We run crop-spraying crews and will build our own aircraft for them.
We need a folding, battery-electric multirotor spray drone with a 50 L tank.

1. Volume: 200 a year. Factory cost: at most €9,000 with one battery, without charger.
2. Payload: 50 kg of liquid. Full thrust is at least 1.6 times the take-off weight.
3. Flight: at least 5 minutes of hover with a full tank on a 35 °C day, with a fifth of the charge left.
4. Spray: 20 L/min in all. The pilot can change droplet size in flight, and nothing drips once the spray is shut.
5. Size in flight: within a 4 m circle, rotors turning.
6. Size on the road: at most 1.5 m by 1.5 m and 1.1 m high, to stand in a pickup bed.
7. Mass: at most 65 kg with battery and empty tank, so that two people can lift it once the battery is out. The battery weighs at most 16 kg.
8. Handling: one gloved person folds and unfolds it and changes the battery, without tools and with no more than 120 N of hand force. It must refuse to start with an arm not locked.
9. Filling: from above, with the battery in place, through our 80 mm nozzle.
10. The pilot sees throughout the flight how much liquid is left.
11. Environment: pesticide, liquid fertiliser, dust, and a hose-down every evening.
12. Maker: our own small metalworking and assembly shop. It lays up no composites, and no single tool may cost more than €15,000.

---

## What 50 kg of liquid asks for

I budget 50.7 kg for the aircraft with battery and empty tank. Metal structures tend to gain weight, so I size hover for 108 kg in all: 108 × 9.81 / 4 = 265 N a rotor. Full thrust is set at 490 N a rotor, or 1,960 N together.

The load cases are:
- **Arm root:** 490 N acts 795 mm beyond the root's mouth, which is 390 N m.
- **Fold joint:** 490 N × 580 mm = 284 N m. The outer arm's own weight takes back some 24 N m, which leaves 260 N m.
- **Tank carrier:** about 250 N at each of four supports at full thrust.

## Layout choices

| Choice | Alternative | Why it loses |
|---|---|---|
| Four rotors | Six | In a 4 m circle with 134 mm between tips, six rotors give 7.3 m² of disc and four give 7.8 m². Six also need half as many hinges and motors again. |
| Arms fold sideways on upright pins | Arms fold up on level pins | Thrust would act about the fold axis, so a failed latch would let the arm fold in flight. |
| Toggle lever | Screwed collar | Drawing 7 kN on a thread of 38 mm radius takes 7,000 × 0.15 × 0.038 = 40 N m by hand. |
| Aluminium tubes and plates | Bought carbon tubes and plates | They are lighter, but the mass limit leaves room and the cost aim doesn't. |
| Spinning discs | Pressure nozzles | A nozzle ties droplet size to flow. |

I take 1,400 mm rotors on a 2,170 mm motor diagonal. The tips sweep 3,570 mm. Four rotors save cost but can't hold the aircraft up after one fails; whether that will do is still for the buyer to answer. The flight controller meanwhile keeps it inside a fence round the emptied field; how far off people must stand has still to be worked out from its speed and height.

The tank lies low between the four legs of two landing loops. The battery drops into a bay in the frame above it.

## Rotors and their drive

Each rotor is driven directly. At 60 rpm/V the motor gives 0.159 N m/A, so the peak of 31 N m needs 195 A; the inverter bears 200 A. The 424 N a rotor that the brief asks for takes only some 169 A. Two 6003 bearings stand 35 mm apart on a 17 mm shaft. A circlip holds the shaft down, and its head carries the thrust.

The blades are bought, in matched folding pairs. Each pivots on a 10 mm shoulder bolt held in two plates, between acetal friction spacers.

## An arm that folds and stays shut

The arm tubes are 63.5 × 1.2 mm. At the root's mouth the stress is 390 N m / 3,590 mm³ = 109 MPa, against a yield of about 500 MPa for 7075-T6. Fatigue at the 25 mm lead hole, and at the cross tubes' bolt holes, has still to be worked out. Shoulder bolts in reamed holes set the rotor axes upright.

Two links, above and below the tube, pull the hinge faces together with 3.5 kN each. The faces reach 37 mm from the axis, so they tip open at 2 × 3.5 kN × 37 mm = 259 N m. That equals the demand and leaves no margin, and the far edge parts sooner, at a moment not yet worked out. The hinge halves must be taller: faces 56 mm from the axis tip open only at 2 × 3.5 kN × 56 mm = 392 N m, the 1.5 times usual for aircraft. Levers, links and pins gain size and mass with them; how they then clear each other and the folded arms has still to be worked out. Bronze eccentrics set the draw.

When shut, the link line passes 1.47 mm beyond the lever's pivot, so 7 kN × 1.47 mm = 10 N m holds the lever closed. An index plunger pins it as well. A reed switch that closes within 4 mm of its magnet sits 2 mm away when the lever is shut, and it blocks arming otherwise.

The arm's first bending mode is estimated at 20 Hz. Empty hover is at 1,700 × √(50.7/108) = 1,160 rpm, or 19 Hz, so the two nearly meet. Each rotor is therefore balanced with its blades to 100 g mm, and the flight controller filters the rotor frequencies. The mode must be measured on a built arm before release.

## Frame, legs and a weighed tank

Two 7075 plates, 74 mm apart, clamp the arm roots. A turn twists the frame, so the strips beside the battery bay widen from 42 to 58 mm toward the arms.

The tank stands on four load cells, which report the liquid left. Apart from hoses and leads it must touch nothing else, so the battery's lowest screws hang 12 mm above it. The cells stand on 25.4 × 1.2 mm tubes. At full thrust 250 N × 127 mm bends each tube, and at the 6.6 mm holes that is about 92 MPa. Plugs keep the bolts from crushing the tubes.

## Current, heat and leads

The battery has 18 pouch cells of 30 Ah. Loaded hover takes 17 N m × 178 rad/s × 4 = 12.1 kW at the shafts; with losses I allow 235 A. Full thrust takes 560 A for seconds, and the connector bears 600 A for 10 s. The spray's 22 A and a low battery can use up that margin, so the inverters must be set to stay within it. The cells lose 235² × 0.013 Ω = 720 W. In flight most of that warms the cells, and the rest goes through thermal pads into ribbed walls.

Two copper bars in a drained box split the current into four pairs of 10 mm² leads. These run inside the arms, with a coil in the inner tube as slack for the fold and round nylon guards at the joint.

## Spray

Two 12 L/min pumps each feed two discs on a folding rear boom. A solenoid valve at each disc is there to stop drips. A disc's torque is mass flow × speed × radius². The finest drops need 14,000 rpm, at which 5 L/min of liquid fertiliser of 1.3 kg/L takes 0.108 kg/s × 1,466 rad/s × (0.031 m)² = 0.15 N m. A motor 52 mm long gives 0.1 N m, which would pass only 4.3 L/min of water or 3.3 L/min of fertiliser at that speed. The motors are therefore 72 mm long: the rotor inside grows from 32 to 52 mm, and the torque with it to 0.16 N m. That passes 5.2 L/min of fertiliser.

## Pieces, materials and tools at 200 a year

| Pieces | Material | Process | What it asks of the shape |
|---|---|---|---|
| Frame plates | 7075-T6 | Laser-cut, drilled in a jig | Flat, no pockets |
| Arm roots, hinge halves, levers, motor seats | 6061-T6 | Sawn extrusion, milled | Rails and flats run full length |
| Battery walls, controller cradles | 6063-T6 | Extrusion | Ribs and fins along one axis |
| Arm and cross tubes | 7075-T6 | Drawn tube, sawn, drilled | Plain ends |
| Landing loops | 6061-T6 | Mandrel bending | One bend radius, 78 mm |
| Leg sockets | A356-T6 | Investment casting | Leaning bore on a drawn core |
| Gear nodes, boom roots, collars | 6061-T6 | Milled bar | Few set-ups |
| Motor base and bell; shaft | 6061-T6; 420 stainless | Turned; ground | Bell's spigot and shaft bore cut in one chucking |
| Links; eccentrics | 304 stainless; phosphor bronze | Laser-cut; turned | Reamed eyes; milled flats |
| Covers, straps, hangers | PC-ABS, ASA, PA6-GF30 | Injection moulding | Draft, thin walls |
| Battery guides, bus cover | PA12 | Nylon powder printing | Free shape, no tool |
| Tank | HDPE | Rotomoulding | 3 mm wall, round edges |
| Lower shell, sump cover | ABS | Vacuum forming | Open on one side |

The tool limit rules out a blow mould for an 856 mm wide tank and large injection moulds for the shells under it.

Motors' wound parts, inverters, battery cells and board, connectors, radars, pumps, valves and flight controller are bought.

## Assembly and service

1. Build the tube carrier, set the tank on it, then add the landing loops.
2. Bolt up the centre frame with its bus box, and lower it onto the legs.
3. Build each arm: hinge, lever and links, tubes, controller, seat and motor. Push it into its root.
4. Close the nose and tail covers and hang the booms. Insert the battery and run each motor without blades, to see that it turns the right way. Then take the battery out, fit the blades and put it back last, so that no motor can start under the fitter's hands.

The connector is changed from the battery bay. To lift the pack out, two plungers are pulled and turned to their rest.

## Check against the brief

| Need | Verdict |
|---|---|
| 1 Cost | Not costed. Aluminium instead of carbon, four rotors, extrusions and printed low-volume pieces serve it. |
| 2 Payload, thrust | 50 kg. Thrust ratio met by working: 1,960 / 1,060 = 1.85, against 1.6. Missed at the fold joints, which hold 259 N m where 1.5 times the demand is 390 N m. Thrust to be tested. |
| 3 Flight | 30 Ah × 0.8 / 235 A = 6.1 min. Cells are estimated to warm by 22 K, to 57 °C, which their maker must allow. To be tested. |
| 4 Spray | Flow not shown: at 14,000 rpm, for the finest drops, the discs take 4 × 5.2 = 21 L/min of fertiliser, and more of water, but on an estimated torque. The pumps' pressure for 5 L/min through each valve's 3.6 mm bore has to be worked out. Disc speed sets the drop size in flight. The disc motors' torque, flow through the valves and dripping to be tested. |
| 5 In flight | Met: 3.57 m of 4 m. |
| 6 On the road | Met: 1.28 m by 1.33 m with the blades folded along the sides, 0.98 m high, of 1.5 m, 1.5 m and 1.1 m. |
| 7 Mass | 50.7 kg budgeted; aluminium may bring it to about 58 kg of the 65 kg allowed, before the taller hinges; the pieces' masses have to be summed. Battery estimated at 14 kg. To be weighed. |
| 8 Handling | No tools. The aircraft arms only with all four levers shut, but a plunger left pulled wouldn't be sensed. The levers' plungers therefore have no rest position and spring home by themselves; opening a lever takes both hands, and so does swinging a boom, which has the same plunger. The eccentrics are set for 100 N at the lever, and the battery weighs 14 × 9.81 / 2 = 69 N a hand, which leaves each hand 51 N for the connector's grip; forces to be tested. |
| 9 Filling | 100 mm neck beside the battery. The frame's edge overhangs about 19 mm of it, 174 mm higher up, and a lamp's lead about 32 mm. The lead must move, and the nozzle may have to lean; to be tested. |
| 10 Liquid left | Four load cells weigh the tank; accuracy in flight to be tested. |
| 11 Environment | Mostly anodised metal, and mostly sealed or potted electronics. The bare hub board must be coated. To be tested. |
| 12 Maker | No lay-up. Tool prices not costed. |

The weak spots are the hinge faces with no margin at full thrust, the arm's bending mode near empty hover, and no spare rotor.

## What the crews mustn't fly yet

The model that follows still has the low hinge faces. They hold up release to the crews, and so do the distance that people must keep, until it is worked out, the arm's bending mode, until it is measured, and the buyer's answer on the missing spare rotor.

design.py (build123d, millimetres) builds the pieces and their assembly, and ends with product, the parts list, where each made piece names the folder of its shop programs. Its other words: bodies: what moves as one, the first standing still; joins: how the copies of a body hold; joints: a tree, each at 0 in the pose drawn; stops: copies that meet at the end of a range; loops: pins that close a linkage; cables: drawn only; order: each copy with the way it comes from, and how far; show: about six seconds of the product at work; carries: the load of its use; yearly: how many are made in a year; spec: the ratings, loads, sizes and flows of such a product; drives: what moves each axis; tools: tool points with their payload; balances: it walks, flies, swims or balances. Part 1 of 6:

FILE: design.py
"""Four-arm folding spray drone, 50 L. The nose points to -y, the aircraft's left side to +x."""

import functools
import math
from collections import defaultdict, namedtuple

from build123d import *


# ---------------------------------------------------------------- layout
ARM_Z = 804  # arm axes over the floor
MOTOR_R = 1085  # centre to rotor axis
HINGE_R = 505  # centre to the faces of the fold hinge
ROOT_R = 195  # centre to the inner end of an arm root
CONTROLLER_R = 893  # centre to the middle of a speed controller
ARM_ANGLES = (-45, 45, 135, 225)  # front left, rear left, rear right, front right
SIDES = (1, -1)

# ---------------------------------------------------------------- arm tubes and their sockets
TUBE_D, TUBE_WALL = 63.5, 1.2
SOCKET_BORE, SOCKET_DEEP, RAW_BORE = 63.7, 85, 62.2  # for drawn tube of 63.5 +-0.15
TUBE_GAP = 1  # between a sawn end and its socket's step, so that the fitted bolt alone places the tube
FITTED_D, FITTED_L = 6, 70  # shoulder screws in reamed holes set each rotor's axis upright
RING_D, SLEEVE_D = 69, 67.5
PAD_Y, PAD_W = 36, 12  # flats under the cross bolts
SLIT_W, SLIT_L = 5, 20
LEAD_IN = 0.5
BAND_W, BAND_T = 18, 0.8
FRONT_BAND_R = 328
ROOT_BLOCK, ROOT_L, ROOT_HALF = 63, 95, 37
ROOT_SCREW_X, ROOT_SCREW_Y, ROOT_RAIL_W, ROOT_BOLT_X = (12, 52), 27, 10, 32
ROOT_PIN, ROOT_PIN_DEEP = (5, 10), 10  # spring pins, driven through the seated plates, take the arm's moment and give to holes 0.15 out of line

# ---------------------------------------------------------------- fold hinge, about the middle of its faces
PIVOT_Y, KNUCKLE_R, KNUCKLE_FILLET, PIVOT_D = -54, 12, 6.5, 10
FOLD = 125  # the arms fold round the body, all the same way
INNER_BLOCK, INNER_L, INNER_BOLT_X, HINGE_HALF = 46, 112, -38, 37
OUTER_BLOCK, OUTER_L, OUTER_BOLT_X = 72, 132, 62
FORK_Z, LEAF_Z, LEAF_T = 25.1, 24, 10
FIT_STOCK, FIT_Y, LEVER_FIT_Y = 0.5, -43, 49  # the faces that run on each other are extruded proud as far as this, and milled
STOP_PIN_D, STOP_PIN_L, STOP_PIN_ALONG, LEVER_PIN_L, DOWEL_PRESS = 8, 70, 16, 90, 0.02
LEVER_PIVOT, LINK_ANCHOR, CRANK, PAST_CENTRE = (-18, 22), (62, 16), 58, 2.5
LEVER_Z, LEVER_T, LEVER_BACK, LEVER_PIN_D, LEVER_EYE_R, CRANK_EYE_R = 37.3, 8, (52, 56), 8, 8.5, 10.5
LEVER_NOSE, LEVER_BRIDGE, LEVER_END, LEVER_TAB, LEVER_FILLET = (-96, 2), (-112, -126), -150, 25, 5  # the tab stands 20 off the tube
LINK_T, LINK_W, LINK_EYE_W = 3.42, 10, 4
LATCH_PIN_D, LATCH_PIN_SHANK, LATCH_PIN_SHOULDER, LATCH_PIN_HEAD = 12, 10, 3.6, (15, 2.5)
CATCH_R, CATCH_ANGLE, CATCH_PIN_D, CATCH_TRAVEL, CATCH_THREAD, CATCH_LEDGE = 19, 285, 5, 5, 7.5, (47, 8, 3)  # safety catch, about the lever's pivot
COLLAR_W, COLLAR_D, COLLAR_GAP, COLLAR_EAR, COLLAR_BOLT_Z, COLLAR_FILLET = 19, 75, 0.75, (8, 53), 44.5, 3.3
COLLAR_PAD, COLLAR_HORN = (41, -8), (22, 29)  # for the lock switch and the lever's stop
GUARD_L, GUARD_WALL, HARNESS_AT, HARNESS_D = 8, 4, (-14, -11.5), 15  # the leads' way across the fold
ECCENTRIC_D, ECCENTRIC_THROW, ECCENTRIC_HEAD, ECCENTRIC_FLATS = 16, 0.4, (20, 2.5), 17  # it sets a link's draw
ECCENTRIC_SPIGOT, ANCHOR_W, ANCHOR_STEP = (12, 5), 20, 46  # its spigot is let into a boss of the outer hinge
LEVER_TOP = LEVER_Z + LEVER_T
SENSOR_Z, MAGNET_Z, SENSOR_LEAD_X, SENSOR_LEAD_HOLE = 6, 12, -12.5, 7  # lock switch, its magnet on the lever and its lead

# ---------------------------------------------------------------- motor seat and motor, heights over the arm axis
SEAT_X, SEAT_TOP, SEAT_DECK, SEAT_HALF, SEAT_FLANGE, SEAT_WALL = (-53, 37), 60, 4, 37, 49, 2
SEAT_BOLT_X, SEAT_CLAMP_X, SEAT_EAR, SEAT_SLIT, SEAT_PORT = -38, (-18, 12), (9, -44), 3, (31.5, 50)
SEAT_EAR_X, CAP_H = (-26, 20), 6
SEAT_VENT, SEAT_NOTCH, VENT_R = (19, 49, 27.5), (34, 37.5), 5  # the motor's air comes through the deck: from x, to x, to y; long, from y
MOTOR_D, MOTOR_PCD = 152, 100  # four M5 on this circle
BASE_RIM, BASE_H, BASE_LIP, BASE_PILOT, RIM_NOTCH = 10, 48, 3, (40, 5), (30, 5)
BORE_GROOVE, BORE_CLIP_T = (37, 1.6), 1.5  # DIN 472 35 x 1.5
BEARING = (17, 35, 10)  # 6003-2RS
STATOR_D, STATOR_BORE, STATOR_H, STATOR_Z, SLOTS, POLES = 138, 104, 25, 82, 36, 42
AIR_GAP, YOKE_BORE, YOKE_Z = 0.6, 147.6, (74, 112)
BELL_TOP, BELL_WEB, BELL_SPIGOT, HUB_D, HUB_TOP = 118, 3, 4, 48, 135
SPOKES, SPOKE_W, FLOOR_SPOKE_W, POCKET_R = 6, 3, 8, 6.5
SHAFT_HEAD, SHAFT_END, SHAFT_BORE = (22, 3), 56, (11, 70)
FAN_D, FAN_H, FAN_WALL, FAN_PCD, FAN_VANES = 178, 10, 1.8, 116, 12
PHASE_D, PHASE_HOLE_D, PHASE_R, PHASE_SPREAD = 7.5, 12, 64, 15  # three 16 mm2 leads rise through the base's floor

# ---------------------------------------------------------------- rotor
ROTOR_R, BLADE_PIVOT, BLADE_SWING = 700, 50, 90
BLADE_POSE = {"blade 2b": -6, "blade 4a": -3}
CLAMP_T, CLAMP_W, CLAMP_END_R, CLAMP_PCD, CLAMP_POST_D, CLAMP_POST_Y = 13, 42, 17, 36, 8, 16
CLAMP_GAP, TIE_T, WASHER_T = 14, 4.76, 1
BLADE_BOLT, NUT_SLOT, PILOT_DEEP = (10, 25), (13.2, 3, 11), 9  # the shoulder is let 6 into the clamp; its nut's slot: wide, deep, past the pivot
POST_TOP = CLAMP_T + CLAMP_GAP
BLADE_ROOT_W, BLADE_ROOT_L, BLADE_ROOT_T, BLADE_BORE = 36, 28, 10, 10.2
BLADE_SPACER_T = (CLAMP_GAP - BLADE_ROOT_T) / 2
# from the pivot: leading edge y, trailing edge y, their heights, thickness, camber
BLADE_ROWS = [(22, 17, -17, 0, 0, 9, 0), (45, 25, -30, 1, -3, 11, 0.3), (90, 29, -52, 5, -16, 11.5, 2.2), (145, 32, -66, 7, -24, 11.5, 4), (230, 31, -62, 7, -20, 10.4, 4),
              (350, 27, -51, 6.5, -12, 8.4, 3.4), (480, 22, -39, 6, -6, 6.2, 2.6), (590, 16, -28, 5, -2, 4.2, 1.7), (630, 10, -23, 4.4, -0.5, 3, 1), (ROTOR_R - BLADE_PIVOT, -2, -18, 3.2, 1, 1.7, 0.4)]
PEAK_THRUST, PEAK_RPM = 490, 2300  # N a rotor, with 31 N m; loaded hover takes 265 N and 17 N m at 1,700 rpm
# An arm's first bending mode, 20 Hz, lies within the rotor's speeds, as it does with carbon tubes. So each rotor is balanced with its pair of blades
# to 100 g mm: 1.6 N at that speed, which even 25 times amplified is 9 MPa in the tube. The flight controller's notch filters follow the rotors.

# ---------------------------------------------------------------- speed controller
CRADLE_L, CRADLE_W, CRADLE_Z, CRADLE_T, CRADLE_WEB = 126, 90, 43, 4, 3
POST_X, POST_W, POST_FOOT, POST_WEB, FINS, FIN_PITCH, FIN_TIP_Z = 42, 12, (9, 13.5), 3, 7, 9, 15
STRAP_T, STRAP_EAR, STRAP_SCREW_Y, STRAP_GAP = 3.5, 5, 39.5, 0.5
HOOD_H, HOOD_WALL, POD_L, POD_W, POD_H = 34, 2, 20, 44, 20
# long, wide, high, corner: body, belt, pods, nubs over the pods, pilasters over the posts, crown, latch
HOOD_STEPS = [(CRADLE_L, CRADLE_W, HOOD_H, 7), (CRADLE_L + 2, CRADLE_W + 2, 22, 8), (CRADLE_L + 2 * POD_L, POD_W, POD_H, 5), (CRADLE_L + 18, 22, 31, 4), (2 * POST_X + POST_W, CRADLE_W + 6, 8, 4),
              (CRADLE_L - 18, 58, HOOD_H + 10, 6), (28, 76, HOOD_H + 17, 5)]
HOOD_SCREW, INVERTER_SCREW = (55, 38), (55, 22)
LEAD_HOLE_X, LEAD_HOLE_D = -73, 25  # where the leads leave the tube, from the controller's middle

# ---------------------------------------------------------------- centre frame
PLATE_T, DECK_T = 2.66, 3.42
BOTTOM_Z, TOP_Z = ARM_Z - ROOT_HALF - PLATE_T, ARM_Z + ROOT_HALF
DECK_Z, FLOOR_Z = TOP_Z + DECK_T, BOTTOM_Z + PLATE_T
PLATE_SIDE, PLATE_END, PLATE_TONGUE, BAY, BAY_CORNER = 168, 270, (124, 98), 126, 20
HAUNCH_X, HAUNCH_Y, PLATE_BLEND = 184, (20, 80), 20  # the strips beside the battery widen toward the arms, where yaw racks them
BEAM_AT, BEAM_L, BEAM_W, BEAM_H, BEAM_WALL, BEAM_FLANGE, BEAM_SCREWS = 155.5, 212, 19, 63.5, 1.3, 5.2, (-85, 0, 85)
BEAM_SKIN, BEAM_RIB, SOCKET_SCREW = 2, 8, (32, 10)
DECK_POST, DECK_POST_AT = 12.7, (82, 260)
SIDE_COVER_L, SIDE_COVER_T, SIDE_COVER_FOOT = 200, 0.91, 22
CABLE_HOLE, SOCKET_Y, LAMP_Y, LAMP_Z = (78, 212, 24), -80, 88, 750
COVER_WALL, COVER_EDGE, NOSE_Y, COVER_RIM, HOOD_RIM = 2.2, 5, -318, -200, -128
COVER_SCREW_Z, RADAR_Z, RADAR_SCREW, RADAR_FACE, EYE, COVER_SLOT = (788, 820), 832, (40, 28), (100, 94), (35, 866, 20), (76, -284)
# each facet by three corners, mirrored to the other side
NOSE_FACETS = [((0, NOSE_Y, 800), (50, NOSE_Y, 800), (0, NOSE_Y, 880)), ((59, NOSE_Y, 884), (55, NOSE_Y, 780), (121, -281, 870)), ((121, -281, 870), (117, -281, 790), (136, -205, 870)),
               ((136, -205, 870), (136, -205, 770), (138, -128, 870)), ((0, NOSE_Y, 884), (50, NOSE_Y, 884), (0, -222, 928)), ((0, -222, 928), (50, -222, 928), (0, -128, 931)),
               ((59, NOSE_Y, 884), (121, -281, 870), (72, -222, 928)), ((72, -222, 928), (135, -222, 888), (76, -128, 931)), ((0, NOSE_Y, 778), (50, NOSE_Y, 778), (0, -290, 755)),
               ((0, -290, 755), (50, -290, 755), (0, -200, 753)), ((117, -281, 785), (134, -205, 772), (96, -281, 755))]
COVER_SEAM_X, COVER_SEAM = 46, (1.5, 0.6)
RADAR_PROUD, RADAR_DIMPLE = 4, (45, 42, 4)
DIPOLE, DIPOLE_AT = (12, 58, 1.5), (103, 830)  # the control link's antennas, inside the nose and the tail
CHIN_T, CHIN_W, CHIN_END, CAMERA_Y, RADIO_Y = 3.04, 56, -322, -298, -262
CHIN_Z = BOTTOM_Z - BEAM_H - CHIN_T
HUB_BOARD, HUB_CORNER, HUB_Y, HUB_SCREW, HUB_STANDOFF = (120, 70, 1.6), 3, -200, (55, 30), 10
CONTROLLER_Y, DAMPER_AT, DAMPER_H, ANTENNA_Y, CONVERTER_Y, RECEIVER_AT = -172, (48, 24), 15, 242, 238, (48, -240)
PLUG_Y, PLUG_H, BUS_Y, BUS_L, BUS_W, BUS_T, BUS_BOLT_X = 158, 22, (144, 172), 78, 20, 3.04, 30
BUS_Z, BARRIER_Z = ARM_Z - BUS_T / 2, ARM_Z - 5
BUS_COVER, BUS_COVER_WALL, BUS_COVER_RIM, BUS_COVER_SCREW_X = (115, 55, 54), 1.5, 3, 63
BUS_SLOT, BUS_GATE_W, BUS_PILLAR_D, BUS_RIB, BUS_WINDOW = 8, 44, 15, 6, (78, 48)
PLUG_POST_D, PLUG_WELL_D, PLUG_POST_FLOOR, PLUG_FLANGE, BUNG_H = 15.5, 11, 3.5, (56, 4), 8
CLINCH_NUT = (8.7, 0.9, 11, 4)  # M6: its shank, across and long, and its body

# ---------------------------------------------------------------- battery, 18 cells in series, 68.4 V (78.3 V charged), 30 Ah
PACK, PACK_Z, PACK_H, END_WALL, SIDE_WALL, PACK_CORNER = 240, 577, 312, 2.2, 1.8, 16  # it hangs 12 clear of the weighed tank, whose moulding strays by 2 %
PACK_RIBS, RIB_PITCH, RIB_W, RIB_H, RAIL_Y, RAIL_W, RAIL_H = 11, 19, 13, 7, (-75, 0, 75), 12, 4
PACK_PORT, PORT_BOSS, PACK_BASE_T, PACK_DECK_T = (113.5, 101.5), 4, 2.28, 1.52
LID_HALF, LID_Y, LID_H, LID_WALL, HANDLE_Y, HANDLE_SPAN, HANDLE_H = 143, (-123, 186), 35, 2.2, 80, 128, 40
PACK_TOP = PACK_Z + PACK_H
CELLS, CELL, CELL_TAB = 18, (12, 220, 215), (50, 36, 14)  # pouch cells, each drawn as one with the leaf that parts it from the next
CELL_PAD, CELL_PAD_CORNER = (176, 200, 12), 8  # foam at both ends of the stack, squeezed to 10.2
# The cells' edges lie on the ribbed panels. Their 13 milliohms lose 720 W in loaded hover, and the ribs shed 11 W/K in the rotors' wash:
# a six-minute flight warms the cells by 22 K, to 57 C on a 35 C day, and a fan halves that rise in 13 minutes.
THERMAL_PAD_T = 1  # squeezed to 0.8
DECK_WINDOW, LINER, LINER_LAP, BMS_POST = (56, 130, 10), (216, 0.5), 3, (15, 14, 22)  # the main leads end under the deck: from the middle, across, long
RELIEF_Y, RELIEF_D = 130, 24
RAIL_RAMP, CATCH_HOLE_D, KEY_W = 16, 7, 30  # the ramp pushes a plunger back; the key refuses a pack that is turned round
GUIDE_X, GUIDE_L, GUIDE_SCREW, GUIDE_TAIL, GUIDE_TAIL_CORNER, GUIDE_FLARE, GUIDE_PLAY, PLUNGER_Z = 141, 36, (136, 12), (129, 22), 5, (5, 14), 1, 868

# ---------------------------------------------------------------- landing gear
LEG_D, LEG_WALL, LEG_BEND = 31.75, 1.5, 78
LEG_R, LEG_SPLAY = 506, 22.6  # a leg's axis meets the floor this far from the centre, and leans in along the diagonal
LEG_TOP_Z, SKID_Z, ARCH_Z, ARCH_SLOPE = 735, 26, 93, 30
LEG_SOCKET_Z, LEG_SOCKET_D, LEG_FLANGE_T, LEG_BOLT_Z = 628, (36, 39), 8, (645, 690)
GUSSET_X, GUSSET_BLEND = 35, 12  # a socket's gusset runs out into the flange
FOOT_PAD, FOOT_COLLAR_W, FOOT_WALL, FOOT_EAR_Z, FOOT_GRIP = (36, 52, 9.5), 18, 4, 28, 0.2
CROSS_D, CROSS_WALL, CROSS_AT, CROSS_Z, CROSS_END, MOUNT_AT = 25.4, 1.2, 250, 318, 24, 75
CROSS_CLIPS_AT, CROSS_CLIP = (120, 170), (31, 12)
CRUSH_D, CRUSH_L = CROSS_D - 2 * CROSS_WALL - 0.2, 16  # plugs under the bolts that pass through a cross tube
NODE_W, NODE_L, NODE_H, NODE_SEAT, NODE_BOLT_X, SADDLE_GAP = 30, 48, 33, 27, 37, 12.2

# ---------------------------------------------------------------- tank
TANK_WALL, TANK_EDGE, TANK_FILLET, TANK_TOP, TANK_FLOOR, LOBE_Z = 3, 10, 6, 560, 348, 468
WING_X, SHOULDER_X, SHOULDER_DROP = 428, 290, 32
TANK_RIB = (28, 12, 12)  # sunk along the top, so that it stays flat: wide, wide at its floor, deep
# the underside, which the lower shell follows
BELLY_FACETS = [((0, 165, 470), (100, 165, 470), (0, 146, TANK_FLOOR)), ((170, 165, 470), (WING_X, 115, 437), (275, 112, TANK_FLOOR)), ((WING_X, 0, 437), (WING_X, 50, 437), (378, 0, 380)),
                ((378, 0, 380), (378, 50, 380), (275, 0, TANK_FLOOR)), ((0, 0, TANK_FLOOR), (50, 0, TANK_FLOOR), (0, 50, TANK_FLOOR))]
BACK_FACETS = [((0, 165, 470), (100, 165, 470), (0, 162, TANK_TOP)), ((170, 165, 470), (WING_X, 115, 437), (170, 162, TANK_TOP)), ((WING_X, 0, 437), (WING_X, 50, 437), (WING_X - 1, 0, 528)),
               ((0, 0, TANK_TOP), (50, 0, TANK_TOP), (0, 50, TANK_TOP)), ((SHOULDER_X, 0, TANK_TOP), (SHOULDER_X, 50, TANK_TOP), (WING_X, 0, TANK_TOP - SHOULDER_DROP))]
LOBE_TOP = 545
LOBE_FACETS = [((0, 0, LOBE_TOP), (50, 0, LOBE_TOP), (0, 50, LOBE_TOP)), ((0, 0, LOBE_Z), (50, 0, LOBE_Z), (0, 50, LOBE_Z)), ((0, 274, LOBE_TOP), (50, 274, LOBE_TOP), (0, 286, LOBE_Z)),
               ((170, 0, LOBE_TOP), (170, 50, LOBE_TOP), (193, 0, LOBE_Z))]  # 10 from the legs, for a moulding that strays by 2 %
FILLER_AT, FILLER_D, FILLER_H, FILLER_HOLE = (-215, 84), 110, 30, 104.7
SUMP_D, SUMP_Z, OUTLET_D, OUTLET_Z, OUTLET_HOLE = (146, 64), 126, 48, 102, 30
NECK_PITCH = 3  # spin-welded necks, M110 x 3 and M48 x 3
SHELL_T, SHELL_RIM, SHELL_HOLE = 1.55, ((190, 460), (405, 430)), 164
BEARER_X, BEARER_L, BEARER_T = (196, 268), 200, 2.28  # it spreads two load cells' force to the tank's walls
INSERT_D, INSERT_HEAD, INSERT_FLANGE = 13, 22, BEARER_T  # blind bosses, spin-welded into the wall; screws clamp their faces, which lie flush with the bearer
SHELL_Z = TANK_FLOOR - BEARER_T - SHELL_T
PAN_T, PAN_FLANGE, PAN_SCREW, PAN_STEP, PAN_BOTTOM = 2, (224, 142), (211, 60), 203, 116
PAN_BELT, PAN_PANEL = (4, 304), (22, 128, 250, 9)  # proud, down to; from x, to x, down to, proud
PAN_FACETS = [((195, 0, SHELL_Z), (195, 50, SHELL_Z), (138, 0, PAN_STEP)), ((0, 128, SHELL_Z), (50, 128, SHELL_Z), (0, 98, PAN_STEP)), ((0, 0, PAN_STEP), (50, 0, PAN_STEP), (0, 50, PAN_STEP))]
BOWL_FACETS = [((112, 0, PAN_STEP), (112, 50, PAN_STEP), (84, 0, 158)), ((0, 80, PAN_STEP), (50, 80, PAN_STEP), (0, 64, 158)), ((84, 0, 158), (84, 50, 158), (40, 0, PAN_BOTTOM)),
               ((0, 64, 158), (50, 64, 158), (0, 38, PAN_BOTTOM)), ((0, 0, PAN_BOTTOM), (50, 0, PAN_BOTTOM), (0, 50, PAN_BOTTOM)), ((0, 0, 230), (50, 0, 230), (0, 50, 230))]
PUMP_Y, PUMP_Z, METER_Z, UNIT_SCREW = 30, 262, 268, 20
FAIRING_HALF, FAIRING_Y, FAIRING_H, FAIRING_WALL, FAIRING_NOTCH, FAIRING_SCREW = 168, (-277, -205), 86, 2, (84, 97, 22), (110, -240)  # its notch stays 5 off the radar as the tank strays
TRAY, TRAY_WALL, TRAY_X, TRAY_SCREW_Y = (136, 226, 33), 2, 361, 84
SCANNER_D, SCANNER_Z, ALTIMETER, ALTIMETER_EAR = 62, 366, (72, 64, 20), 3

BOOM_Z, BOOM_D, BOOM_WALL, BOOM_ANGLES = 326, 28.575, 1, (45, 135)
BOOM_PIVOT, BOOM_HEEL, BOOM_TONGUE, BOOM_H, BOOM_SOCKET, BOOM_DEEP = 426, 24, 10, 33.5, (40, 76), 32
BRACKET_W, BRACKET_EAR, BOOM_END, BOOM_PORT_R, BOOM_CLIP_R = 36, 7.5, 1090, 518, 556
BOOM_CATCH_X, BRACKET_REACH = 30, 39  # a plunger in the upper ear pins the spread boom
HANGERS_R, HANGER_HALF, HANGER_WALL, HANGER_GAP = (745, 1055), 21, 2, 0.2
HANGER_TOP, HANGER_KNEE, HANGER_FOOT = ((-42, 19), (41, 19)), ((4, -52), (-14, -34), (-42, -28)), 22.5
HANGER_SCREWS = [(-27, -22), (35, -23), (48, -58)]
HANGER_PANEL, HANGER_SLOT = (46, 18, 0.8), (18, 4, 14)  # long, wide, deep; from the middle, wide, long
VALVE_RIBS, VALVE_RIB = (7, 16), (2.4, 13)  # two ribs in each half grip the valve's coil: over the atomizer's shoulder; thick, high
HANGER_PEG_D, HANGER_PEG_IN = 4, 2.5  # a peg in each half stands in a hole of the boom, so that the atomizer stays upright
ATOMIZER_AT, ATOMIZER_LEAN = (49, -93.5), 15
ATOMIZER_D, ATOMIZER_L, ATOMIZER_NECK, ATOMIZER_NOSE, ATOMIZER_PORT_Z = 44, 92, (33, 36.5, 10), (28, 12), -80
SPINNER_D, SPINNER_L, SPINNER_Z, SPINNER_SHAFT, SPINNER_SCREW, SPINNER_FLAT = 28, 72, -69, 6, 9.5, 0.5
VALVE_STUB, VALVE_THREAD, CHANNEL_X, HOSE_D, HOSE_Y = 10, 10, -7.5, 8, 4.5  # M10 x 1
VALVE_TAIL, VALVE_COIL, VALVE_BORE = (0, 112, 16), (18, 58, 44), 3.6  # the coil: across, from the elbow, long
DISC_D, DISC_Z = 62, -118
DISC_WEB, VANES, VANE = 1.6, 24, (11, 1.2, 3.5)  # the feed falls inside the vanes' tips: from this radius, thick, high

# ---------------------------------------------------------------- holes, screws and other aids
PITCH = {3: 0.5, 4: 0.7, 5: 0.8, 6: 1, 8: 1.25, 10: 1, 12: 1.5}
CLEAR = {3: 3.4, 4: 4.5, 5: 5.5, 6: 6.6, 8: 9}
UP, DOWN, ALONG, BACK, LEFT, RIGHT = (0, 0, 1), (0, 0, -1), (1, 0, 0), (-1, 0, 0), (0, 1, 0), (0, -1, 0)
ON, UNDER = (Align.CENTER, Align.CENTER, Align.MIN), (Align.CENTER, Align.CENTER, Align.MAX)
Drilling = namedtuple("Drilling", "at way d deep kind blind")


def plain(d, at, way, deep, blind=False):
    return Drilling(Vector(at), Vector(way).normalized(), d, deep, "plain", blind)


def tapped(d, at, way, deep, blind=True):
    return plain(d, at, way, deep, blind)._replace(kind="tapped")


def reamed(d, at, way, deep, blind=False):
    return plain(d, at, way, deep, blind)._replace(kind="reamed")


def drill(holes):
    """Cuts holes into the part being built. A blind thread has three pitches of core hole below it."""
    for hole in holes:
        with Locations(Plane(hole.at, z_dir=hole.way)):
            Cylinder(hole.d / 2, hole.deep, align=ON, mode=Mode.SUBTRACT)
            if hole.kind == "tapped" and hole.blind:
                Cylinder(core_drill(hole.d) / 2, hole.deep + 3 * PITCH[hole.d], align=ON, mode=Mode.SUBTRACT)


def core_drill(d):
    return round(d - PITCH[d] + 0.01, 1)


def threads(holes):
    return [{"male": False, "d": h.d, "pitch": PITCH[h.d], "from": list(h.at), "to": list(h.at + h.way * h.deep)} for h in holes if h.kind == "tapped"]


def heads(holes, grip=0):
    """Where the screws of these holes bear, with grip between head and hole."""
    return [Location(Plane(h.at - h.way * grip, z_dir=-h.way)) for h in holes]


def tails(holes, grip=0):
    """Where their nuts bear."""
    return [Location(Plane(h.at + h.way * (h.deep + grip), z_dir=h.way)) for h in holes]


def polar(r, degrees):
    return r * math.cos(math.radians(degrees)), r * math.sin(math.radians(degrees))


def corners(x, y):
    return [(a * x, b * y) for a in SIDES for b in SIDES]


def outline(points, radius=0):
    """A face through these points, given either way round."""
    points = [Vector(p) for p in points]
    turn = sum(a.cross(b).Z for a, b in zip(points, points[1:] + points[:1]))
    with BuildSketch() as sketch:
        Polygon(*(points if turn > 0 else points[::-1]), align=None)
        if radius:
            fillet(sketch.vertices(), radius)
    return sketch.face()


def turned(profile):
    """Revolves a profile of (radius, z) about z, in the part being built."""
    revolve(Plane.XZ * outline(profile), Axis.Z)


def facet_plane(facet, inside):
    a, b, c = map(Vector, facet)
    normal = (b - a).cross(c - a).normalized()
    return a, normal if normal.dot(a - Vector(inside)) > 0 else -normal


def faceted(facets, inside, edge, inset=0, both_ends=True):
    """The convex body within these facets and their mirror images, its edges rounded; inset moves its faces inward."""
    planes = {}
    for facet in facets:
        point, normal = facet_plane(facet, inside)
        for a, b in corners(1, 1) if both_ends else ((1, 1), (-1, 1)):
            way = Vector(a * normal.X, b * normal.Y, normal.Z)
            planes[tuple(round(v, 5) + 0.0 for v in way)] = Plane(Vector(a * point.X, b * point.Y, point.Z) - way * edge, z_dir=way)
    with BuildPart() as body:
        with Locations(inside):
            Box(1100, 700, 400)
        for plane in planes.values():
            split(bisect_by=plane, keep=Keep.BOTTOM)
        offset(amount=edge - inset, kind=Kind.ARC)
    return body.part


def on_facet(facet, inside, point, way):
    """The place on a facet that is reached from point along way, with z square to the facet."""
    corner, normal = facet_plane(facet, inside)
    point, way = Vector(point), Vector(way)
    return Plane(point + way * ((corner - point).dot(normal) / way.dot(normal)), x_dir=Vector(UP).cross(normal), z_dir=normal)


# ---------------------------------------------------------------- arm: x runs outward along the tube
def cross_hole(x, half=PAD_Y):
    return reamed(FITTED_D, (x, half, 0), RIGHT, 2 * half)


def socket_section(rails):
    """An extruded tube socket with flats for the cross bolt, and rails given as (y0, y1, z0, z1), above and below."""
    with BuildSketch() as section:
        Circle(RING_D / 2)
        Rectangle(2 * PAD_Y, PAD_W)
        for y0, y1, z0, z1 in rails:
            with Locations(*[((y0 + y1) / 2, side * (z0 + z1) / 2) for side in SIDES]):
                RectangleRounded(y1 - y0, z1 - z0, 1)
        Circle(RAW_BORE / 2, mode=Mode.SUBTRACT)
    return section.sketch


def tube_socket(mouth, way, sleeve=0):
    """Bores the seat of an arm tube from its mouth; with a sleeve, the end is cut round and slit for a band clamp."""
    with Locations(Plane((mouth, 0, 0), x_dir=UP, z_dir=way)):
        Cylinder(SOCKET_BORE / 2, SOCKET_DEEP, align=ON, mode=Mode.SUBTRACT)
        Cone(SOCKET_BORE / 2 + LEAD_IN, SOCKET_BORE / 2, LEAD_IN, align=ON, mode=Mode.SUBTRACT)
        if sleeve:
            Box(2 * SLEEVE_D, SLIT_W, SLIT_L, align=ON, mode=Mode.SUBTRACT)
    if sleeve:
        with BuildSketch(Plane((mouth, 0, 0), z_dir=way)) as waste:
            Circle(2 * SLEEVE_D)
            Circle(SLEEVE_D / 2, mode=Mode.SUBTRACT)
        extrude(waste.sketch, amount=sleeve, mode=Mode.SUBTRACT)


ROOT_TOP = [tapped(5, (x, side * ROOT_SCREW_Y, ROOT_HALF), DOWN, 10.5) for x in ROOT_SCREW_X for side in SIDES]
ROOT_BOTTOM = [tapped(5, (x, side * ROOT_SCREW_Y, -ROOT_HALF), UP, 10.5) for x in ROOT_SCREW_X for side in SIDES]
ROOT_PIN_TOP, ROOT_PIN_BOTTOM = ([plain(ROOT_PIN[0], (sum(ROOT_SCREW_X) / 2, side * ROOT_SCREW_Y, z), (0, 0, -z), ROOT_PIN_DEEP, True) for side in SIDES] for z in (ROOT_HALF, -ROOT_HALF))
ROOT_HOLES = [*ROOT_TOP, *ROOT_BOTTOM, *ROOT_PIN_TOP, *ROOT_PIN_BOTTOM, cross_hole(ROOT_BOLT_X)]


def root_section():
    return socket_section([(side * ROOT_SCREW_Y - ROOT_RAIL_W / 2, side * ROOT_SCREW_Y + ROOT_RAIL_W / 2, 8, ROOT_HALF) for side in SIDES])


def make_arm_root():
    with BuildPart() as root:
        extrude(Plane.YZ * root_section(), amount=ROOT_L)
        tube_socket(ROOT_L, BACK, ROOT_L - ROOT_BLOCK)
        drill(ROOT_HOLES)
    return root.part


TUBE_IN = SOCKET_DEEP - TUBE_GAP
INNER_TUBE = (ROOT_R + ROOT_L - TUBE_IN, HINGE_R - INNER_L + TUBE_IN)
OUTER_TUBE = (HINGE_R + OUTER_L - TUBE_IN, MOTOR_R + SEAT_X[0] + TUBE_IN)
INNER_TUBE_HOLES = [cross_hole(r - INNER_TUBE[0], TUBE_D / 2) for r in (ROOT_R + ROOT_BOLT_X, HINGE_R + INNER_BOLT_X)]
OUTER_TUBE_HOLES = [*(cross_hole(r - OUTER_TUBE[0], TUBE_D / 2) for r in (HINGE_R + OUTER_BOLT_X, MOTOR_R + SEAT_BOLT_X)),
                    plain(LEAD_HOLE_D, (CONTROLLER_R + LEAD_HOLE_X - OUTER_TUBE[0], 0, TUBE_D / 2), DOWN, 8)]


def tube(d, wall, length, holes):
    with BuildPart() as piece:
        with BuildSketch(Plane.YZ):
            Circle(d / 2)
            Circle(d / 2 - wall, mode=Mode.SUBTRACT)
        extrude(amount=length)
        drill(holes)
    return piece.part


def make_inner_tube():
    return tube(TUBE_D, TUBE_WALL, INNER_TUBE[1] - INNER_TUBE[0], INNER_TUBE_HOLES)


def make_outer_tube():
    return tube(TUBE_D, TUBE_WALL, OUTER_TUBE[1] - OUTER_TUBE[0], OUTER_TUBE_HOLES)


# The lever, two links and the hinge make a knee: shut, the link's pin lies just past the line through anchor and pivot.
PIVOT = Vector(0, PIVOT_Y)
LEVER_ANGLE = math.degrees(math.atan2(LEVER_PIVOT[1] - LINK_ANCHOR[1], LEVER_PIVOT[0] - LINK_ANCHOR[0])) + PAST_CENTRE
LINK_PIN = Vector(LEVER_PIVOT) + Vector(polar(CRANK, LEVER_ANGLE))
LINK = Vector(LINK_ANCHOR) - LINK_PIN
CATCH_AT = Vector(LEVER_PIVOT) + Vector(polar(CATCH_R, CATCH_ANGLE))
STOP_PIN = PIVOT + Vector(STOP_PIN_ALONG, -KNUCKLE_R - STOP_PIN_D / 2).rotate(Axis.Z, -FOLD)


def lever_swing():
    """How far the lever has turned when the arm is folded."""
    reach = PIVOT + (Vector(LINK_ANCHOR) - PIVOT).rotate(Axis.Z, -FOLD) - Vector(LEVER_PIVOT)
    return round(LEVER_ANGLE - math.degrees(math.atan2(reach.Y, reach.X) + math.acos((CRANK**2 + reach.length**2 - LINK.length**2) / (2 * CRANK * reach.length))), 2)


LEVER_SWING = lever_swing()


def hinge_plan(way, length, lug, heel):
    """A hinge half from above: the body toward way, and the knuckle that reaches over the faces."""
    edge = PIVOT_Y - KNUCKLE_R
    with BuildSketch() as plan:
        add(outline([(0, CATCH_LEDGE[0] + 1), (way * length, CATCH_LEDGE[0] + 1), (way * length, -PAD_Y), (way * heel, -PAD_Y), (way * lug, edge), (0, edge)]))
        with Locations(PIVOT):
            Circle(KNUCKLE_R)
        for x, y in ((0, PIVOT_Y + KNUCKLE_R), (way * heel, -PAD_Y), (way * lug, edge)):
            fillet(plan.vertices().sort_by_distance((x, y))[0], KNUCKLE_FILLET)
    return plan.sketch


def inner_hinge_section():
    """With a ledge on top, which has the catch's hole and along which its pin rides."""
    (reach, thick, lip), edge, top, rail = CATCH_LEDGE, PIVOT_Y - KNUCKLE_R - 1, HINGE_HALF + FIT_STOCK, (LEVER_PIVOT[1] - 8, LEVER_PIVOT[1] + 8)
    with BuildSketch() as section:
        add(socket_section([(edge, -10, FORK_Z, top), (edge, FIT_Y, FORK_Z - FIT_STOCK, top), (*rail, 12, top)]))
        for half, deep in ((rail[1], thick), (reach, lip)):
            with Locations((0, top)):
                RectangleRounded(2 * half, deep + FIT_STOCK, 1, align=(Align.CENTER, Align.MAX))
        Circle(RAW_BORE / 2, mode=Mode.SUBTRACT)
    return section.sketch


def inner_hinge_plan():
    return hinge_plan(-1, INNER_L, 29, 42)


FORK_HOLES = [reamed(d, (*at, HINGE_HALF), DOWN, 2 * HINGE_HALF) for d, at in ((PIVOT_D, (0, PIVOT_Y)), (LEVER_PIN_D - DOWEL_PRESS, LEVER_PIVOT), (STOP_PIN_D - DOWEL_PRESS, (STOP_PIN.X, STOP_PIN.Y)))]
CATCH_HOLES = [reamed(CATCH_PIN_D + 0.2, (CATCH_AT.X, CATCH_AT.Y, HINGE_HALF), DOWN, CATCH_LEDGE[1])]
INNER_SIDE_HOLES = [cross_hole(INNER_BOLT_X), plain(SENSOR_LEAD_HOLE, (SENSOR_LEAD_X, PAD_Y, 0), RIGHT, PAD_Y - RAW_BORE / 2 + 0.3)]


def make_inner_hinge():
    with BuildPart() as hinge:
        extrude(Plane.YZ.offset(-INNER_L) * inner_hinge_section(), amount=INNER_L + KNUCKLE_R + 1)
        extrude(inner_hinge_plan(), amount=HINGE_HALF, both=True, mode=Mode.INTERSECT)
        with Locations((0, FIT_Y)):
            Box(2 * INNER_L, 4 * KNUCKLE_R, 2 * FORK_Z, align=(Align.CENTER, Align.MAX, Align.CENTER), mode=Mode.SUBTRACT)
        tube_socket(-INNER_L, ALONG, INNER_L - INNER_BLOCK)
        drill(FORK_HOLES + CATCH_HOLES + INNER_SIDE_HOLES)
    return hinge.part


def outer_hinge_section():
    edge, under = PIVOT_Y - KNUCKLE_R - 1, LEAF_Z - LEAF_T
    return socket_section([(edge, -18, under, LEAF_Z), (edge, FIT_Y, under, LEAF_Z + FIT_STOCK), (LINK_ANCHOR[1] - ANCHOR_W / 2, LINK_ANCHOR[1] + ANCHOR_W / 2, 18, LEVER_TOP + FIT_STOCK)])


def outer_hinge_plan():
    return hinge_plan(1, OUTER_L, 22, 46)


ANCHOR_AT = (LINK_ANCHOR[0], LINK_ANCHOR[1] + ECCENTRIC_THROW)
ANCHOR_SEATS = [reamed(ECCENTRIC_SPIGOT[0], (*ANCHOR_AT, side * LEVER_TOP), (0, 0, -side), ECCENTRIC_SPIGOT[1] + 0.5, True) for side in SIDES]
ANCHOR_HOLES = [tapped(6, seat.at + seat.way * seat.deep, seat.way, 15, False) for seat in ANCHOR_SEATS]
OUTER_HINGE_HOLES = [*(reamed(PIVOT_D + 2, (0, PIVOT_Y, side * LEAF_Z), (0, 0, -side), LEAF_T) for side in SIDES), *ANCHOR_HOLES, cross_hole(OUTER_BOLT_X)]


def make_outer_hinge():
    with BuildPart() as hinge:
        extrude(Plane.YZ.offset(OUTER_L) * outer_hinge_section(), amount=-OUTER_L - KNUCKLE_R - 1)
        extrude(outer_hinge_plan(), amount=LEVER_TOP, both=True, mode=Mode.INTERSECT)
        with Locations(*[(0, FIT_Y, side * (LEAF_Z + LEAF_T / 2)) for side in SIDES]):
            Box(2 * OUTER_L, 4 * KNUCKLE_R, LEAF_T, align=(Align.CENTER, Align.MAX, Align.CENTER), mode=Mode.SUBTRACT)
        with Locations(*[(0, LINK_ANCHOR[1], side * LEVER_TOP) for side in SIDES]):
            Box(2 * ANCHOR_STEP, 2 * ANCHOR_W, 2 * (LEVER_TOP - HINGE_HALF), mode=Mode.SUBTRACT)
        tube_socket(OUTER_L, BACK, OUTER_L - OUTER_BLOCK)
        drill(ANCHOR_SEATS + OUTER_HINGE_HOLES)
    return hinge.part


def make_cable_guard():
    """Lines the mouth of a hinge half, so that the leads slide over round nylon."""
    r, draft = RAW_BORE / 2 - 0.1, 0.07
    with BuildPart() as guard:
        with BuildSketch(Plane.XZ) as section:
            add(outline([(r, -GUARD_L / 2), (r - draft, 0), (r - GUARD_WALL + draft, 0), (r - GUARD_WALL, -GUARD_L / 2), (r - GUARD_WALL + draft, -GUARD_L), (r - draft, -GUARD_L)]))
            fillet(section.vertices().group_by(Axis.X)[1], GUARD_WALL - 1)
        revolve(axis=Axis.Z)
    return guard.part


# The collar's halves draw the inner hinge's slit sleeve onto the tube; they are drawn about their own middle.
COLLAR_X = COLLAR_W / 2 - INNER_L
COLLAR_TAPS = [tapped(5, (0, COLLAR_GAP, side * COLLAR_BOLT_Z), LEFT, COLLAR_EAR[0] - COLLAR_GAP, False) for side in SIDES]
COLLAR_EAR_HOLES = [plain(CLEAR[5], (0, COLLAR_EAR[0], side * COLLAR_BOLT_Z), RIGHT, COLLAR_EAR[0] - COLLAR_GAP) for side in SIDES]
SENSOR_SCREW = [tapped(3, (0, COLLAR_PAD[0], SENSOR_Z - 4), RIGHT, COLLAR_PAD[0] - SLEEVE_D / 2 + 0.5, False)]


def collar_section(horn):
    (pad, low), (under, over), r = COLLAR_PAD, COLLAR_HORN, COLLAR_D / 2
    with BuildSketch() as section:
        Circle(r)
        RectangleRounded(2 * COLLAR_EAR[0], 2 * COLLAR_EAR[1], 3)
        if horn:
            add(outline([(0, low), (pad, low), (pad, under), (LEVER_BACK[0], under), (LEVER_BACK[0], over), (0, over)]))
        fillet(section.vertices().filter_by(lambda v: v.X > 0 and abs(v.Y) > 1 and (abs(math.hypot(v.X, v.Y) - r) < 0.01 or math.dist((v.X, v.Y), (pad, under)) < 0.01)), COLLAR_FILLET)
        Circle(SLEEVE_D / 2, mode=Mode.SUBTRACT)
        split(bisect_by=Plane.YZ.offset(COLLAR_GAP))
    return section.sketch


def collar_half(horn, holes):
    with BuildPart() as half:
        extrude(Plane.YZ * collar_section(horn), amount=COLLAR_W / 2, both=True)
        drill(holes)
    return half.part


def make_lock_collar():
    return collar_half(True, COLLAR_TAPS + SENSOR_SCREW)


def make_collar_cap():
    return collar_half(False, COLLAR_EAR_HOLES)


CRANK_HOLES = [reamed(LATCH_PIN_SHANK, (LINK_PIN.X, LINK_PIN.Y, side * LEVER_TOP), (0, 0, -side), LEVER_T) for side in SIDES]
LEVER_PIVOT_HOLE = reamed(LEVER_PIN_D + 0.1, (*LEVER_PIVOT, LEVER_TOP), DOWN, 2 * LEVER_TOP)
CATCH_TAP = tapped(8, (CATCH_AT.X, CATCH_AT.Y, LEVER_TOP), DOWN, LEVER_T, False)
LEVER_HOLES = [*CRANK_HOLES, LEVER_PIVOT_HOLE, CATCH_TAP]
LEVER_FRONT, LEVER_ARM_DEEP = CATCH_AT.Y - LEVER_EYE_R - 1, LEVER_T + 2


def lever_section():
    front, (inside, back) = LEVER_FRONT, LEVER_BACK
    with BuildSketch() as section:
        add(outline([(front, -LEVER_TOP), (back, -LEVER_TOP), (back, LEVER_TOP), (front, LEVER_TOP), (front, LEVER_Z), (inside, LEVER_Z), (inside, -LEVER_Z), (front, -LEVER_Z)]))
        backs = section.vertices().group_by(Axis.X)
        fillet(backs[-1], 3)
        fillet(backs[-2], 1.5)
        with Locations(*[(front, side * (LEVER_Z + LEVER_T / 2 - FIT_STOCK)) for side in SIDES]):
            RectangleRounded(LEVER_FIT_Y - front, LEVER_T, 0.5, align=(Align.MIN, Align.CENTER))
    return section.sketch


def lever_plan(side):
    """An arm from above; the upper one, side 1, reaches out to carry the catch."""
    (x, y), pin, back, (near, far) = LEVER_PIVOT, LINK_PIN, LEVER_BACK[1] + 2, LEVER_BRIDGE
    knee = (pin.X - 4, pin.Y + CRANK_EYE_R + 1)
    toe = (CATCH_AT.X + LEVER_EYE_R, CATCH_AT.Y - 1.3 * LEVER_EYE_R) if side > 0 else (x + LEVER_EYE_R, y - LEVER_EYE_R)
    heel = pin + Vector(polar(CRANK_EYE_R / math.cos(math.radians(20)), 250))
    with BuildSketch() as plan:
        add(outline([toe, (toe[0], y + LEVER_EYE_R), knee, (near + LEVER_FILLET + 3, back), (far, back), (far, LEVER_BACK[0] - 3), (heel.X, heel.Y)]))
        fillet(plan.vertices().group_by(Axis.X)[-1], LEVER_EYE_R - 0.5)
        fillet(plan.vertices().sort_by_distance(knee)[0], KNUCKLE_FILLET)
        fillet(plan.vertices().sort_by_distance(heel)[0], CRANK_EYE_R)
    return plan.sketch


def lever_back():
    """From behind: both arms, the bridge with the nose that meets stop and switch, and the tab. The leads pass under the nose when the arm is folded."""
    (near, far), (nose, under), edge = LEVER_BRIDGE, LEVER_NOSE, LEVER_TOP + 1
    with BuildSketch() as back:
        add(outline([(0, edge), (0, LEVER_Z), (nose, LEVER_Z), (nose, under), (near, under), (near, -LEVER_Z), (0, -LEVER_Z), (0, -edge), (far, -edge), (far, -LEVER_TAB), (LEVER_END, -LEVER_TAB),
                     (LEVER_END, LEVER_TAB), (far, LEVER_TAB), (far, edge)]))
        fillet(back.vertices().filter_by(lambda v: v.X < 0 and abs(v.Y) < LEVER_TOP), LEVER_FILLET)
    return back.sketch


def lever_blank():
    with BuildSketch() as blank:
        with Locations((LEVER_END, LEVER_FRONT)):
            Rectangle(-LEVER_END, LEVER_BACK[1] - LEVER_FRONT, align=Align.MIN)
    return blank.sketch


def make_lock_lever():
    with BuildPart() as lever:
        extrude(Plane.YZ.offset(LEVER_END) * lever_section(), amount=-LEVER_END)
        Box(-2 * LEVER_END, 2 * LEVER_FIT_Y, 2 * LEVER_Z, mode=Mode.SUBTRACT)
        extrude(Plane.XZ * lever_back(), amount=LEVER_BACK[1] + 1, both=True, mode=Mode.INTERSECT)
        for side in SIDES:
            with BuildSketch(Plane.XY.offset(side * LEVER_TOP)) as waste:
                add(lever_blank())
                add(lever_plan(side), mode=Mode.SUBTRACT)
            extrude(waste.sketch, amount=LEVER_ARM_DEEP, dir=(0, 0, -side), mode=Mode.SUBTRACT)
        drill(LEVER_HOLES)
    return lever.part


LINK_HOLES = [reamed(d, (x, 0, LINK_T), DOWN, LINK_T) for d, x in ((LATCH_PIN_D, 0), (ECCENTRIC_D, LINK.length))]


def make_lock_link():
    with BuildPart() as link:
        with BuildSketch() as flat:
            Rectangle(LINK.length, LINK_W, align=(Align.MIN, Align.CENTER))
            for eye in LINK_HOLES:
                with Locations((eye.at.X, 0)):
                    Circle(eye.d / 2 + LINK_EYE_W)
            fillet(flat.vertices().filter_by(lambda v: abs(v.Y) > 1), 2 * LINK_EYE_W)
        extrude(amount=LINK_T)
        drill(LINK_HOLES)
    return link.part


CLIP_GROOVE = (8, 1.1)  # DIN 6799 8


def clipped_shank(r, grip):
    """The profile of a pin's shank from its tip up to z = 0, with a clip's groove past the grip."""
    groove = -grip - 0.1
    end = groove - CLIP_GROOVE[1] - 2.3
    return [(0, end), (r - LEAD_IN, end), (r, end + LEAD_IN), (r, groove - CLIP_GROOVE[1]), (CLIP_GROOVE[0] / 2, groove - CLIP_GROOVE[1]), (CLIP_GROOVE[0] / 2, groove), (r, groove), (r, 0)]


def latch_pin_profile():
    """Pressed right through the lever's arm, up to its journal; it bears the link's 3.5 kN with 45 MPa of shear and 65 MPa of bending."""
    journal, (head, high) = LATCH_PIN_D / 2 - 0.02, LATCH_PIN_HEAD
    top = LATCH_PIN_SHOULDER + high
    return [*clipped_shank(LATCH_PIN_SHANK / 2 + 0.02, LEVER_T), (journal, 0), (journal, LATCH_PIN_SHOULDER), (head / 2, LATCH_PIN_SHOULDER), (head / 2, top - LEAD_IN), (head / 2 - LEAD_IN, top), (0, top)]


def make_latch_pin():
    with BuildPart() as pin:
        turned(latch_pin_profile())
    return pin.part


ECCENTRIC_H = LATCH_PIN_SHOULDER + ECCENTRIC_HEAD[1]
ECCENTRIC_HOLES = [plain(CLEAR[6], (0, 0, ECCENTRIC_H), DOWN, ECCENTRIC_H + ECCENTRIC_SPIGOT[1])]
ECCENTRIC_JOURNAL = ECCENTRIC_D / 2 - 0.02


def eccentric_profile():
    """Spigot and head, about the screw's axis."""
    r, end, head = ECCENTRIC_SPIGOT[0] / 2 - 0.015, -ECCENTRIC_SPIGOT[1], ECCENTRIC_HEAD[0] / 2
    return [(0, end), (r - LEAD_IN, end), (r, end + LEAD_IN), (r, LATCH_PIN_SHOULDER), (head, LATCH_PIN_SHOULDER), (head, ECCENTRIC_H), (0, ECCENTRIC_H)]

def make_link_eccentric():
    """Turned with a spanner until the lever shuts with 100 N; then its screw is tightened. Each link now draws with 3.5 kN, which keeps the hinge's
    faces shut to 260 N m, the moment at full thrust. The spigot bears that pull with 45 MPa of shear and 65 MPa on its seat, and the screw none of it.
    The throw is a fifteenth of the spigot's radius, so the pull can't turn it even with the screw slack."""
    with BuildPart() as eccentric:
        turned(eccentric_profile())
        with Locations((0, -ECCENTRIC_THROW)):
            Cylinder(ECCENTRIC_JOURNAL, LATCH_PIN_SHOULDER, align=ON)
        Box(ECCENTRIC_FLATS, 2 * ECCENTRIC_HEAD[0], 2 * ECCENTRIC_H, mode=Mode.INTERSECT)
        drill(ECCENTRIC_HOLES)
    return eccentric.part


def hinge_pin_profile():
    return [*clipped_shank(PIVOT_D / 2 - 0.015, 2 * HINGE_HALF), (7.5, 0), (7.5, 2), (7, 2.5), (0, 2.5)]


def make_hinge_pin():
    with BuildPart() as pin:
        turned(hinge_pin_profile())
    return pin.part


# ---------------------------------------------------------------- motor seat, about the motor's axis
MOTOR_SCREW_AT = corners(*polar(MOTOR_PCD / 2, 60))
SEAT_MOTOR_HOLES = [plain(CLEAR[5], (x, y, SEAT_TOP - SEAT_DECK), UP, SEAT_DECK) for x, y in MOTOR_SCREW_AT]
SEAT_CLAMP_HOLES = [plain(CLEAR[4], (x, SEAT_EAR[0], SEAT_EAR[1] + 5), RIGHT, 2 * SEAT_EAR[0]) for x in SEAT_CLAMP_X]
SEAT_CAP_HOLES = [tapped(3, (SEAT_X[1], side * SEAT_PORT[0], SEAT_PORT[1]), BACK, 8) for side in SIDES]
SEAT_PILOT = reamed(BASE_PILOT[0], (0, 0, SEAT_TOP), DOWN, SEAT_DECK)
SEAT_HOLES = [*SEAT_MOTOR_HOLES, *SEAT_CLAMP_HOLES, *SEAT_CAP_HOLES, cross_hole(SEAT_BOLT_X)]


def shield(inset=0):
    with BuildSketch() as sketch:
        Circle(RING_D / 2 - inset)
        add(outline([(RING_D / 2 - inset, 0), (SEAT_HALF - inset, SEAT_TOP - SEAT_DECK - inset), (inset - SEAT_HALF, SEAT_TOP - SEAT_DECK - inset), (inset - RING_D / 2, 0)]))
    return sketch.sketch


def seat_section():
    with BuildSketch() as room:
        add(shield(SEAT_WALL))
        with Locations((0, SEAT_TOP - SEAT_DECK)):
            Rectangle(2 * SEAT_PORT[0], 2 * SEAT_WALL, align=(Align.CENTER, Align.MAX))
        with Locations(*[(side * (SEAT_PORT[0] + 2), SEAT_PORT[1] + 3) for side in SIDES]):
            RectangleRounded(11, 13, 3, mode=Mode.SUBTRACT)
        Circle(RING_D / 2, mode=Mode.SUBTRACT)
        fillet(room.vertices().group_by(Axis.Y)[0], 1)
    with BuildSketch() as section:
        add(shield())
        Rectangle(2 * PAD_Y, PAD_W)
        with Locations((0, SEAT_TOP - SEAT_DECK / 2)):
            RectangleRounded(2 * SEAT_FLANGE, SEAT_DECK, 1)
        with Locations((0, SEAT_EAR[1] + 8)):
            RectangleRounded(2 * SEAT_EAR[0], 16, 2)
        add(room.sketch, mode=Mode.SUBTRACT)
        Circle(RAW_BORE / 2, mode=Mode.SUBTRACT)
    return section.sketch


def seat_vents():
    """A window over the seat's hollow, which is open inboard, and a notch in a flange; each stands twice. They leave half of the stator carrier's windows open."""
    (near, far, half), (long, root) = SEAT_VENT, SEAT_NOTCH
    with BuildSketch() as window:
        add(outline([(-near, half), (-far, half), (-far, -half), (-near, -half)]))
        Circle(BASE_PILOT[0] / 2 + 5, mode=Mode.SUBTRACT)
        fillet(window.vertices(), VENT_R)
    return window.sketch, Pos(0, SEAT_FLANGE) * RectangleRounded(long, 2 * (SEAT_FLANGE - root), VENT_R)


def make_motor_seat():
    vents = seat_vents()
    with BuildPart() as seat:
        extrude(Plane.YZ.offset(SEAT_X[0]) * seat_section(), amount=SEAT_X[1] - SEAT_X[0])
        tube_socket(SEAT_X[0], ALONG)
        Box(4 * TUBE_D, SEAT_SLIT, TUBE_D, align=UNDER, mode=Mode.SUBTRACT)
        with Locations(*[(x + side * TUBE_D / 2, 0, -RING_D / 2) for x, side in zip(SEAT_EAR_X, (-1, 1))]):
            Box(TUBE_D, TUBE_D, TUBE_D, align=UNDER, mode=Mode.SUBTRACT)
        for vent in vents:
            for angle in (0, 180):
                extrude(Plane.XY.offset(SEAT_TOP) * vent.rotate(Axis.Z, angle), amount=SEAT_DECK, dir=DOWN, mode=Mode.SUBTRACT)
        drill([*SEAT_HOLES, SEAT_PILOT])
    return seat.part


CAP_HOLES = [plain(CLEAR[3], (side * SEAT_PORT[0], SEAT_PORT[1], CAP_H), DOWN, CAP_H) for side in SIDES]


def seat_cap_form():
    with BuildPart() as form:
        extrude(shield(), amount=CAP_H, taper=6)
    return form.part


def make_seat_cap():
    with BuildPart() as cap:
        add(seat_cap_form())
        extrude(shield(2), amount=CAP_H - 2, taper=6, mode=Mode.SUBTRACT)
        with Locations(*[(h.at.X, h.at.Y) for h in CAP_HOLES]):
            Cone(3.6, 4, CAP_H - 1, align=ON)
        drill(CAP_HOLES)
    return cap.part


# ---------------------------------------------------------------- motor: direct-drive outrunner, 60 rpm/V
def sector(inner, outer, spoke, radius=POCKET_R):
    """The window between two spokes, the first of them along x."""
    with BuildSketch() as window:
        Circle(outer)
        Circle(inner, mode=Mode.SUBTRACT)
        apex = Vector(polar(spoke / 2 / math.sin(math.pi / SPOKES), 180 / SPOKES))
        add(outline([apex, apex + Vector(2 * outer, 0), apex + Vector(polar(2 * outer, 360 / SPOKES))]), mode=Mode.INTERSECT)
        fillet(window.vertices(), radius)
    return window.sketch


BASE_SHOULDER, BASE_SHOULDER_R, BASE_RIM_R = STATOR_Z - SEAT_TOP, STATOR_BORE / 2 + 1.5, MOTOR_D / 2 - 2.5
BASE_HOLES = [tapped(5, (x, y, 0), UP, 10) for x, y in MOTOR_SCREW_AT]
PHASE_HOLES = [plain(PHASE_HOLE_D, (*polar(PHASE_R, 180 - k * PHASE_SPREAD), 0), UP, BASE_RIM) for k in (-1, 0, 1)]


def base_profile():
    """The bearings' seat is N7, and is up to 0.016 slack at 80 C: so the rings are set in retaining compound, and stand between the lip and a circlip."""
    bore, seat, top, pilot, foot = BEARING[1] / 2 - 0.01, STATOR_BORE / 2 - 0.02, BASE_H, BASE_PILOT[0] / 2 - 0.03, -BASE_PILOT[1]
    return [(bore + LEAD_IN, foot), (pilot - LEAD_IN, foot), (pilot, foot + LEAD_IN), (pilot, 0), (MOTOR_D / 2 - 1, 0), (MOTOR_D / 2, 1), (MOTOR_D / 2, BASE_RIM), (BASE_SHOULDER_R, BASE_RIM),
            (BASE_SHOULDER_R, BASE_SHOULDER), (seat, BASE_SHOULDER), (seat, top - LEAD_IN), (seat - LEAD_IN, top), (bore - 2, top), (bore - 2, top - BASE_LIP), (bore, top - BASE_LIP), (bore, foot + LEAD_IN)]


def base_windows():
    """The first window through the stator's carrier, and the first through the floor, which stays whole round the leads; with their numbers."""
    floor = sector(BASE_SHOULDER_R + 1, BASE_RIM_R, FLOOR_SPOKE_W).rotate(Axis.Z, 180 - 1.5 * 360 / SPOKES)
    return (sector(BEARING[1] / 2 + 3, STATOR_BORE / 2 - 2.5, SPOKE_W), SPOKES), (floor, SPOKES - 1)


def rim_notch():
    """Under the rim, at the first window through the floor."""
    return Rot(0, 0, 180 - 360 / SPOKES) * Pos(BASE_RIM_R + 1, 0) * RectangleRounded(4 * POCKET_R, RIM_NOTCH[0], POCKET_R)


def make_motor_base():
    notch = rim_notch()
    with BuildPart() as base:
        turned(base_profile())
        Cylinder(BORE_GROOVE[0] / 2, BORE_GROOVE[1], align=UNDER, mode=Mode.SUBTRACT)
        for k in range(SPOKES - 1):
            extrude(notch.rotate(Axis.Z, -k * 360 / SPOKES), amount=RIM_NOTCH[1], mode=Mode.SUBTRACT)
        for window, count in base_windows():
            for k in range(count):
                extrude(window.rotate(Axis.Z, -k * 360 / SPOKES), amount=BASE_H, mode=Mode.SUBTRACT)
        drill(BASE_HOLES + PHASE_HOLES)
    return base.part


SPACER_L = BASE_H - BASE_LIP - 2 * BEARING[2]
OUTER_SPACER, INNER_SPACER = (BEARING[1] - 4, BEARING[1] - 0.1), (BEARING[0] + 0.2, BEARING[0] + 4)  # bore, outside


def spacer_profile(bore, outside):
    r = outside / 2
    return [(bore / 2, 0), (r - 0.35, 0), (r, 0.35), (r, SPACER_L - 0.35), (r - 0.35, SPACER_L), (bore / 2, SPACER_L)]


def make_bearing_spacer():
    with BuildPart() as spacer:
        turned(spacer_profile(*OUTER_SPACER))
    return spacer.part


def make_inner_spacer():
    """As long as the outer one: it backs the upper inner ring while the shaft is pressed in, so that no force passes the balls."""
    with BuildPart() as spacer:
        turned(spacer_profile(*INNER_SPACER))
    return spacer.part
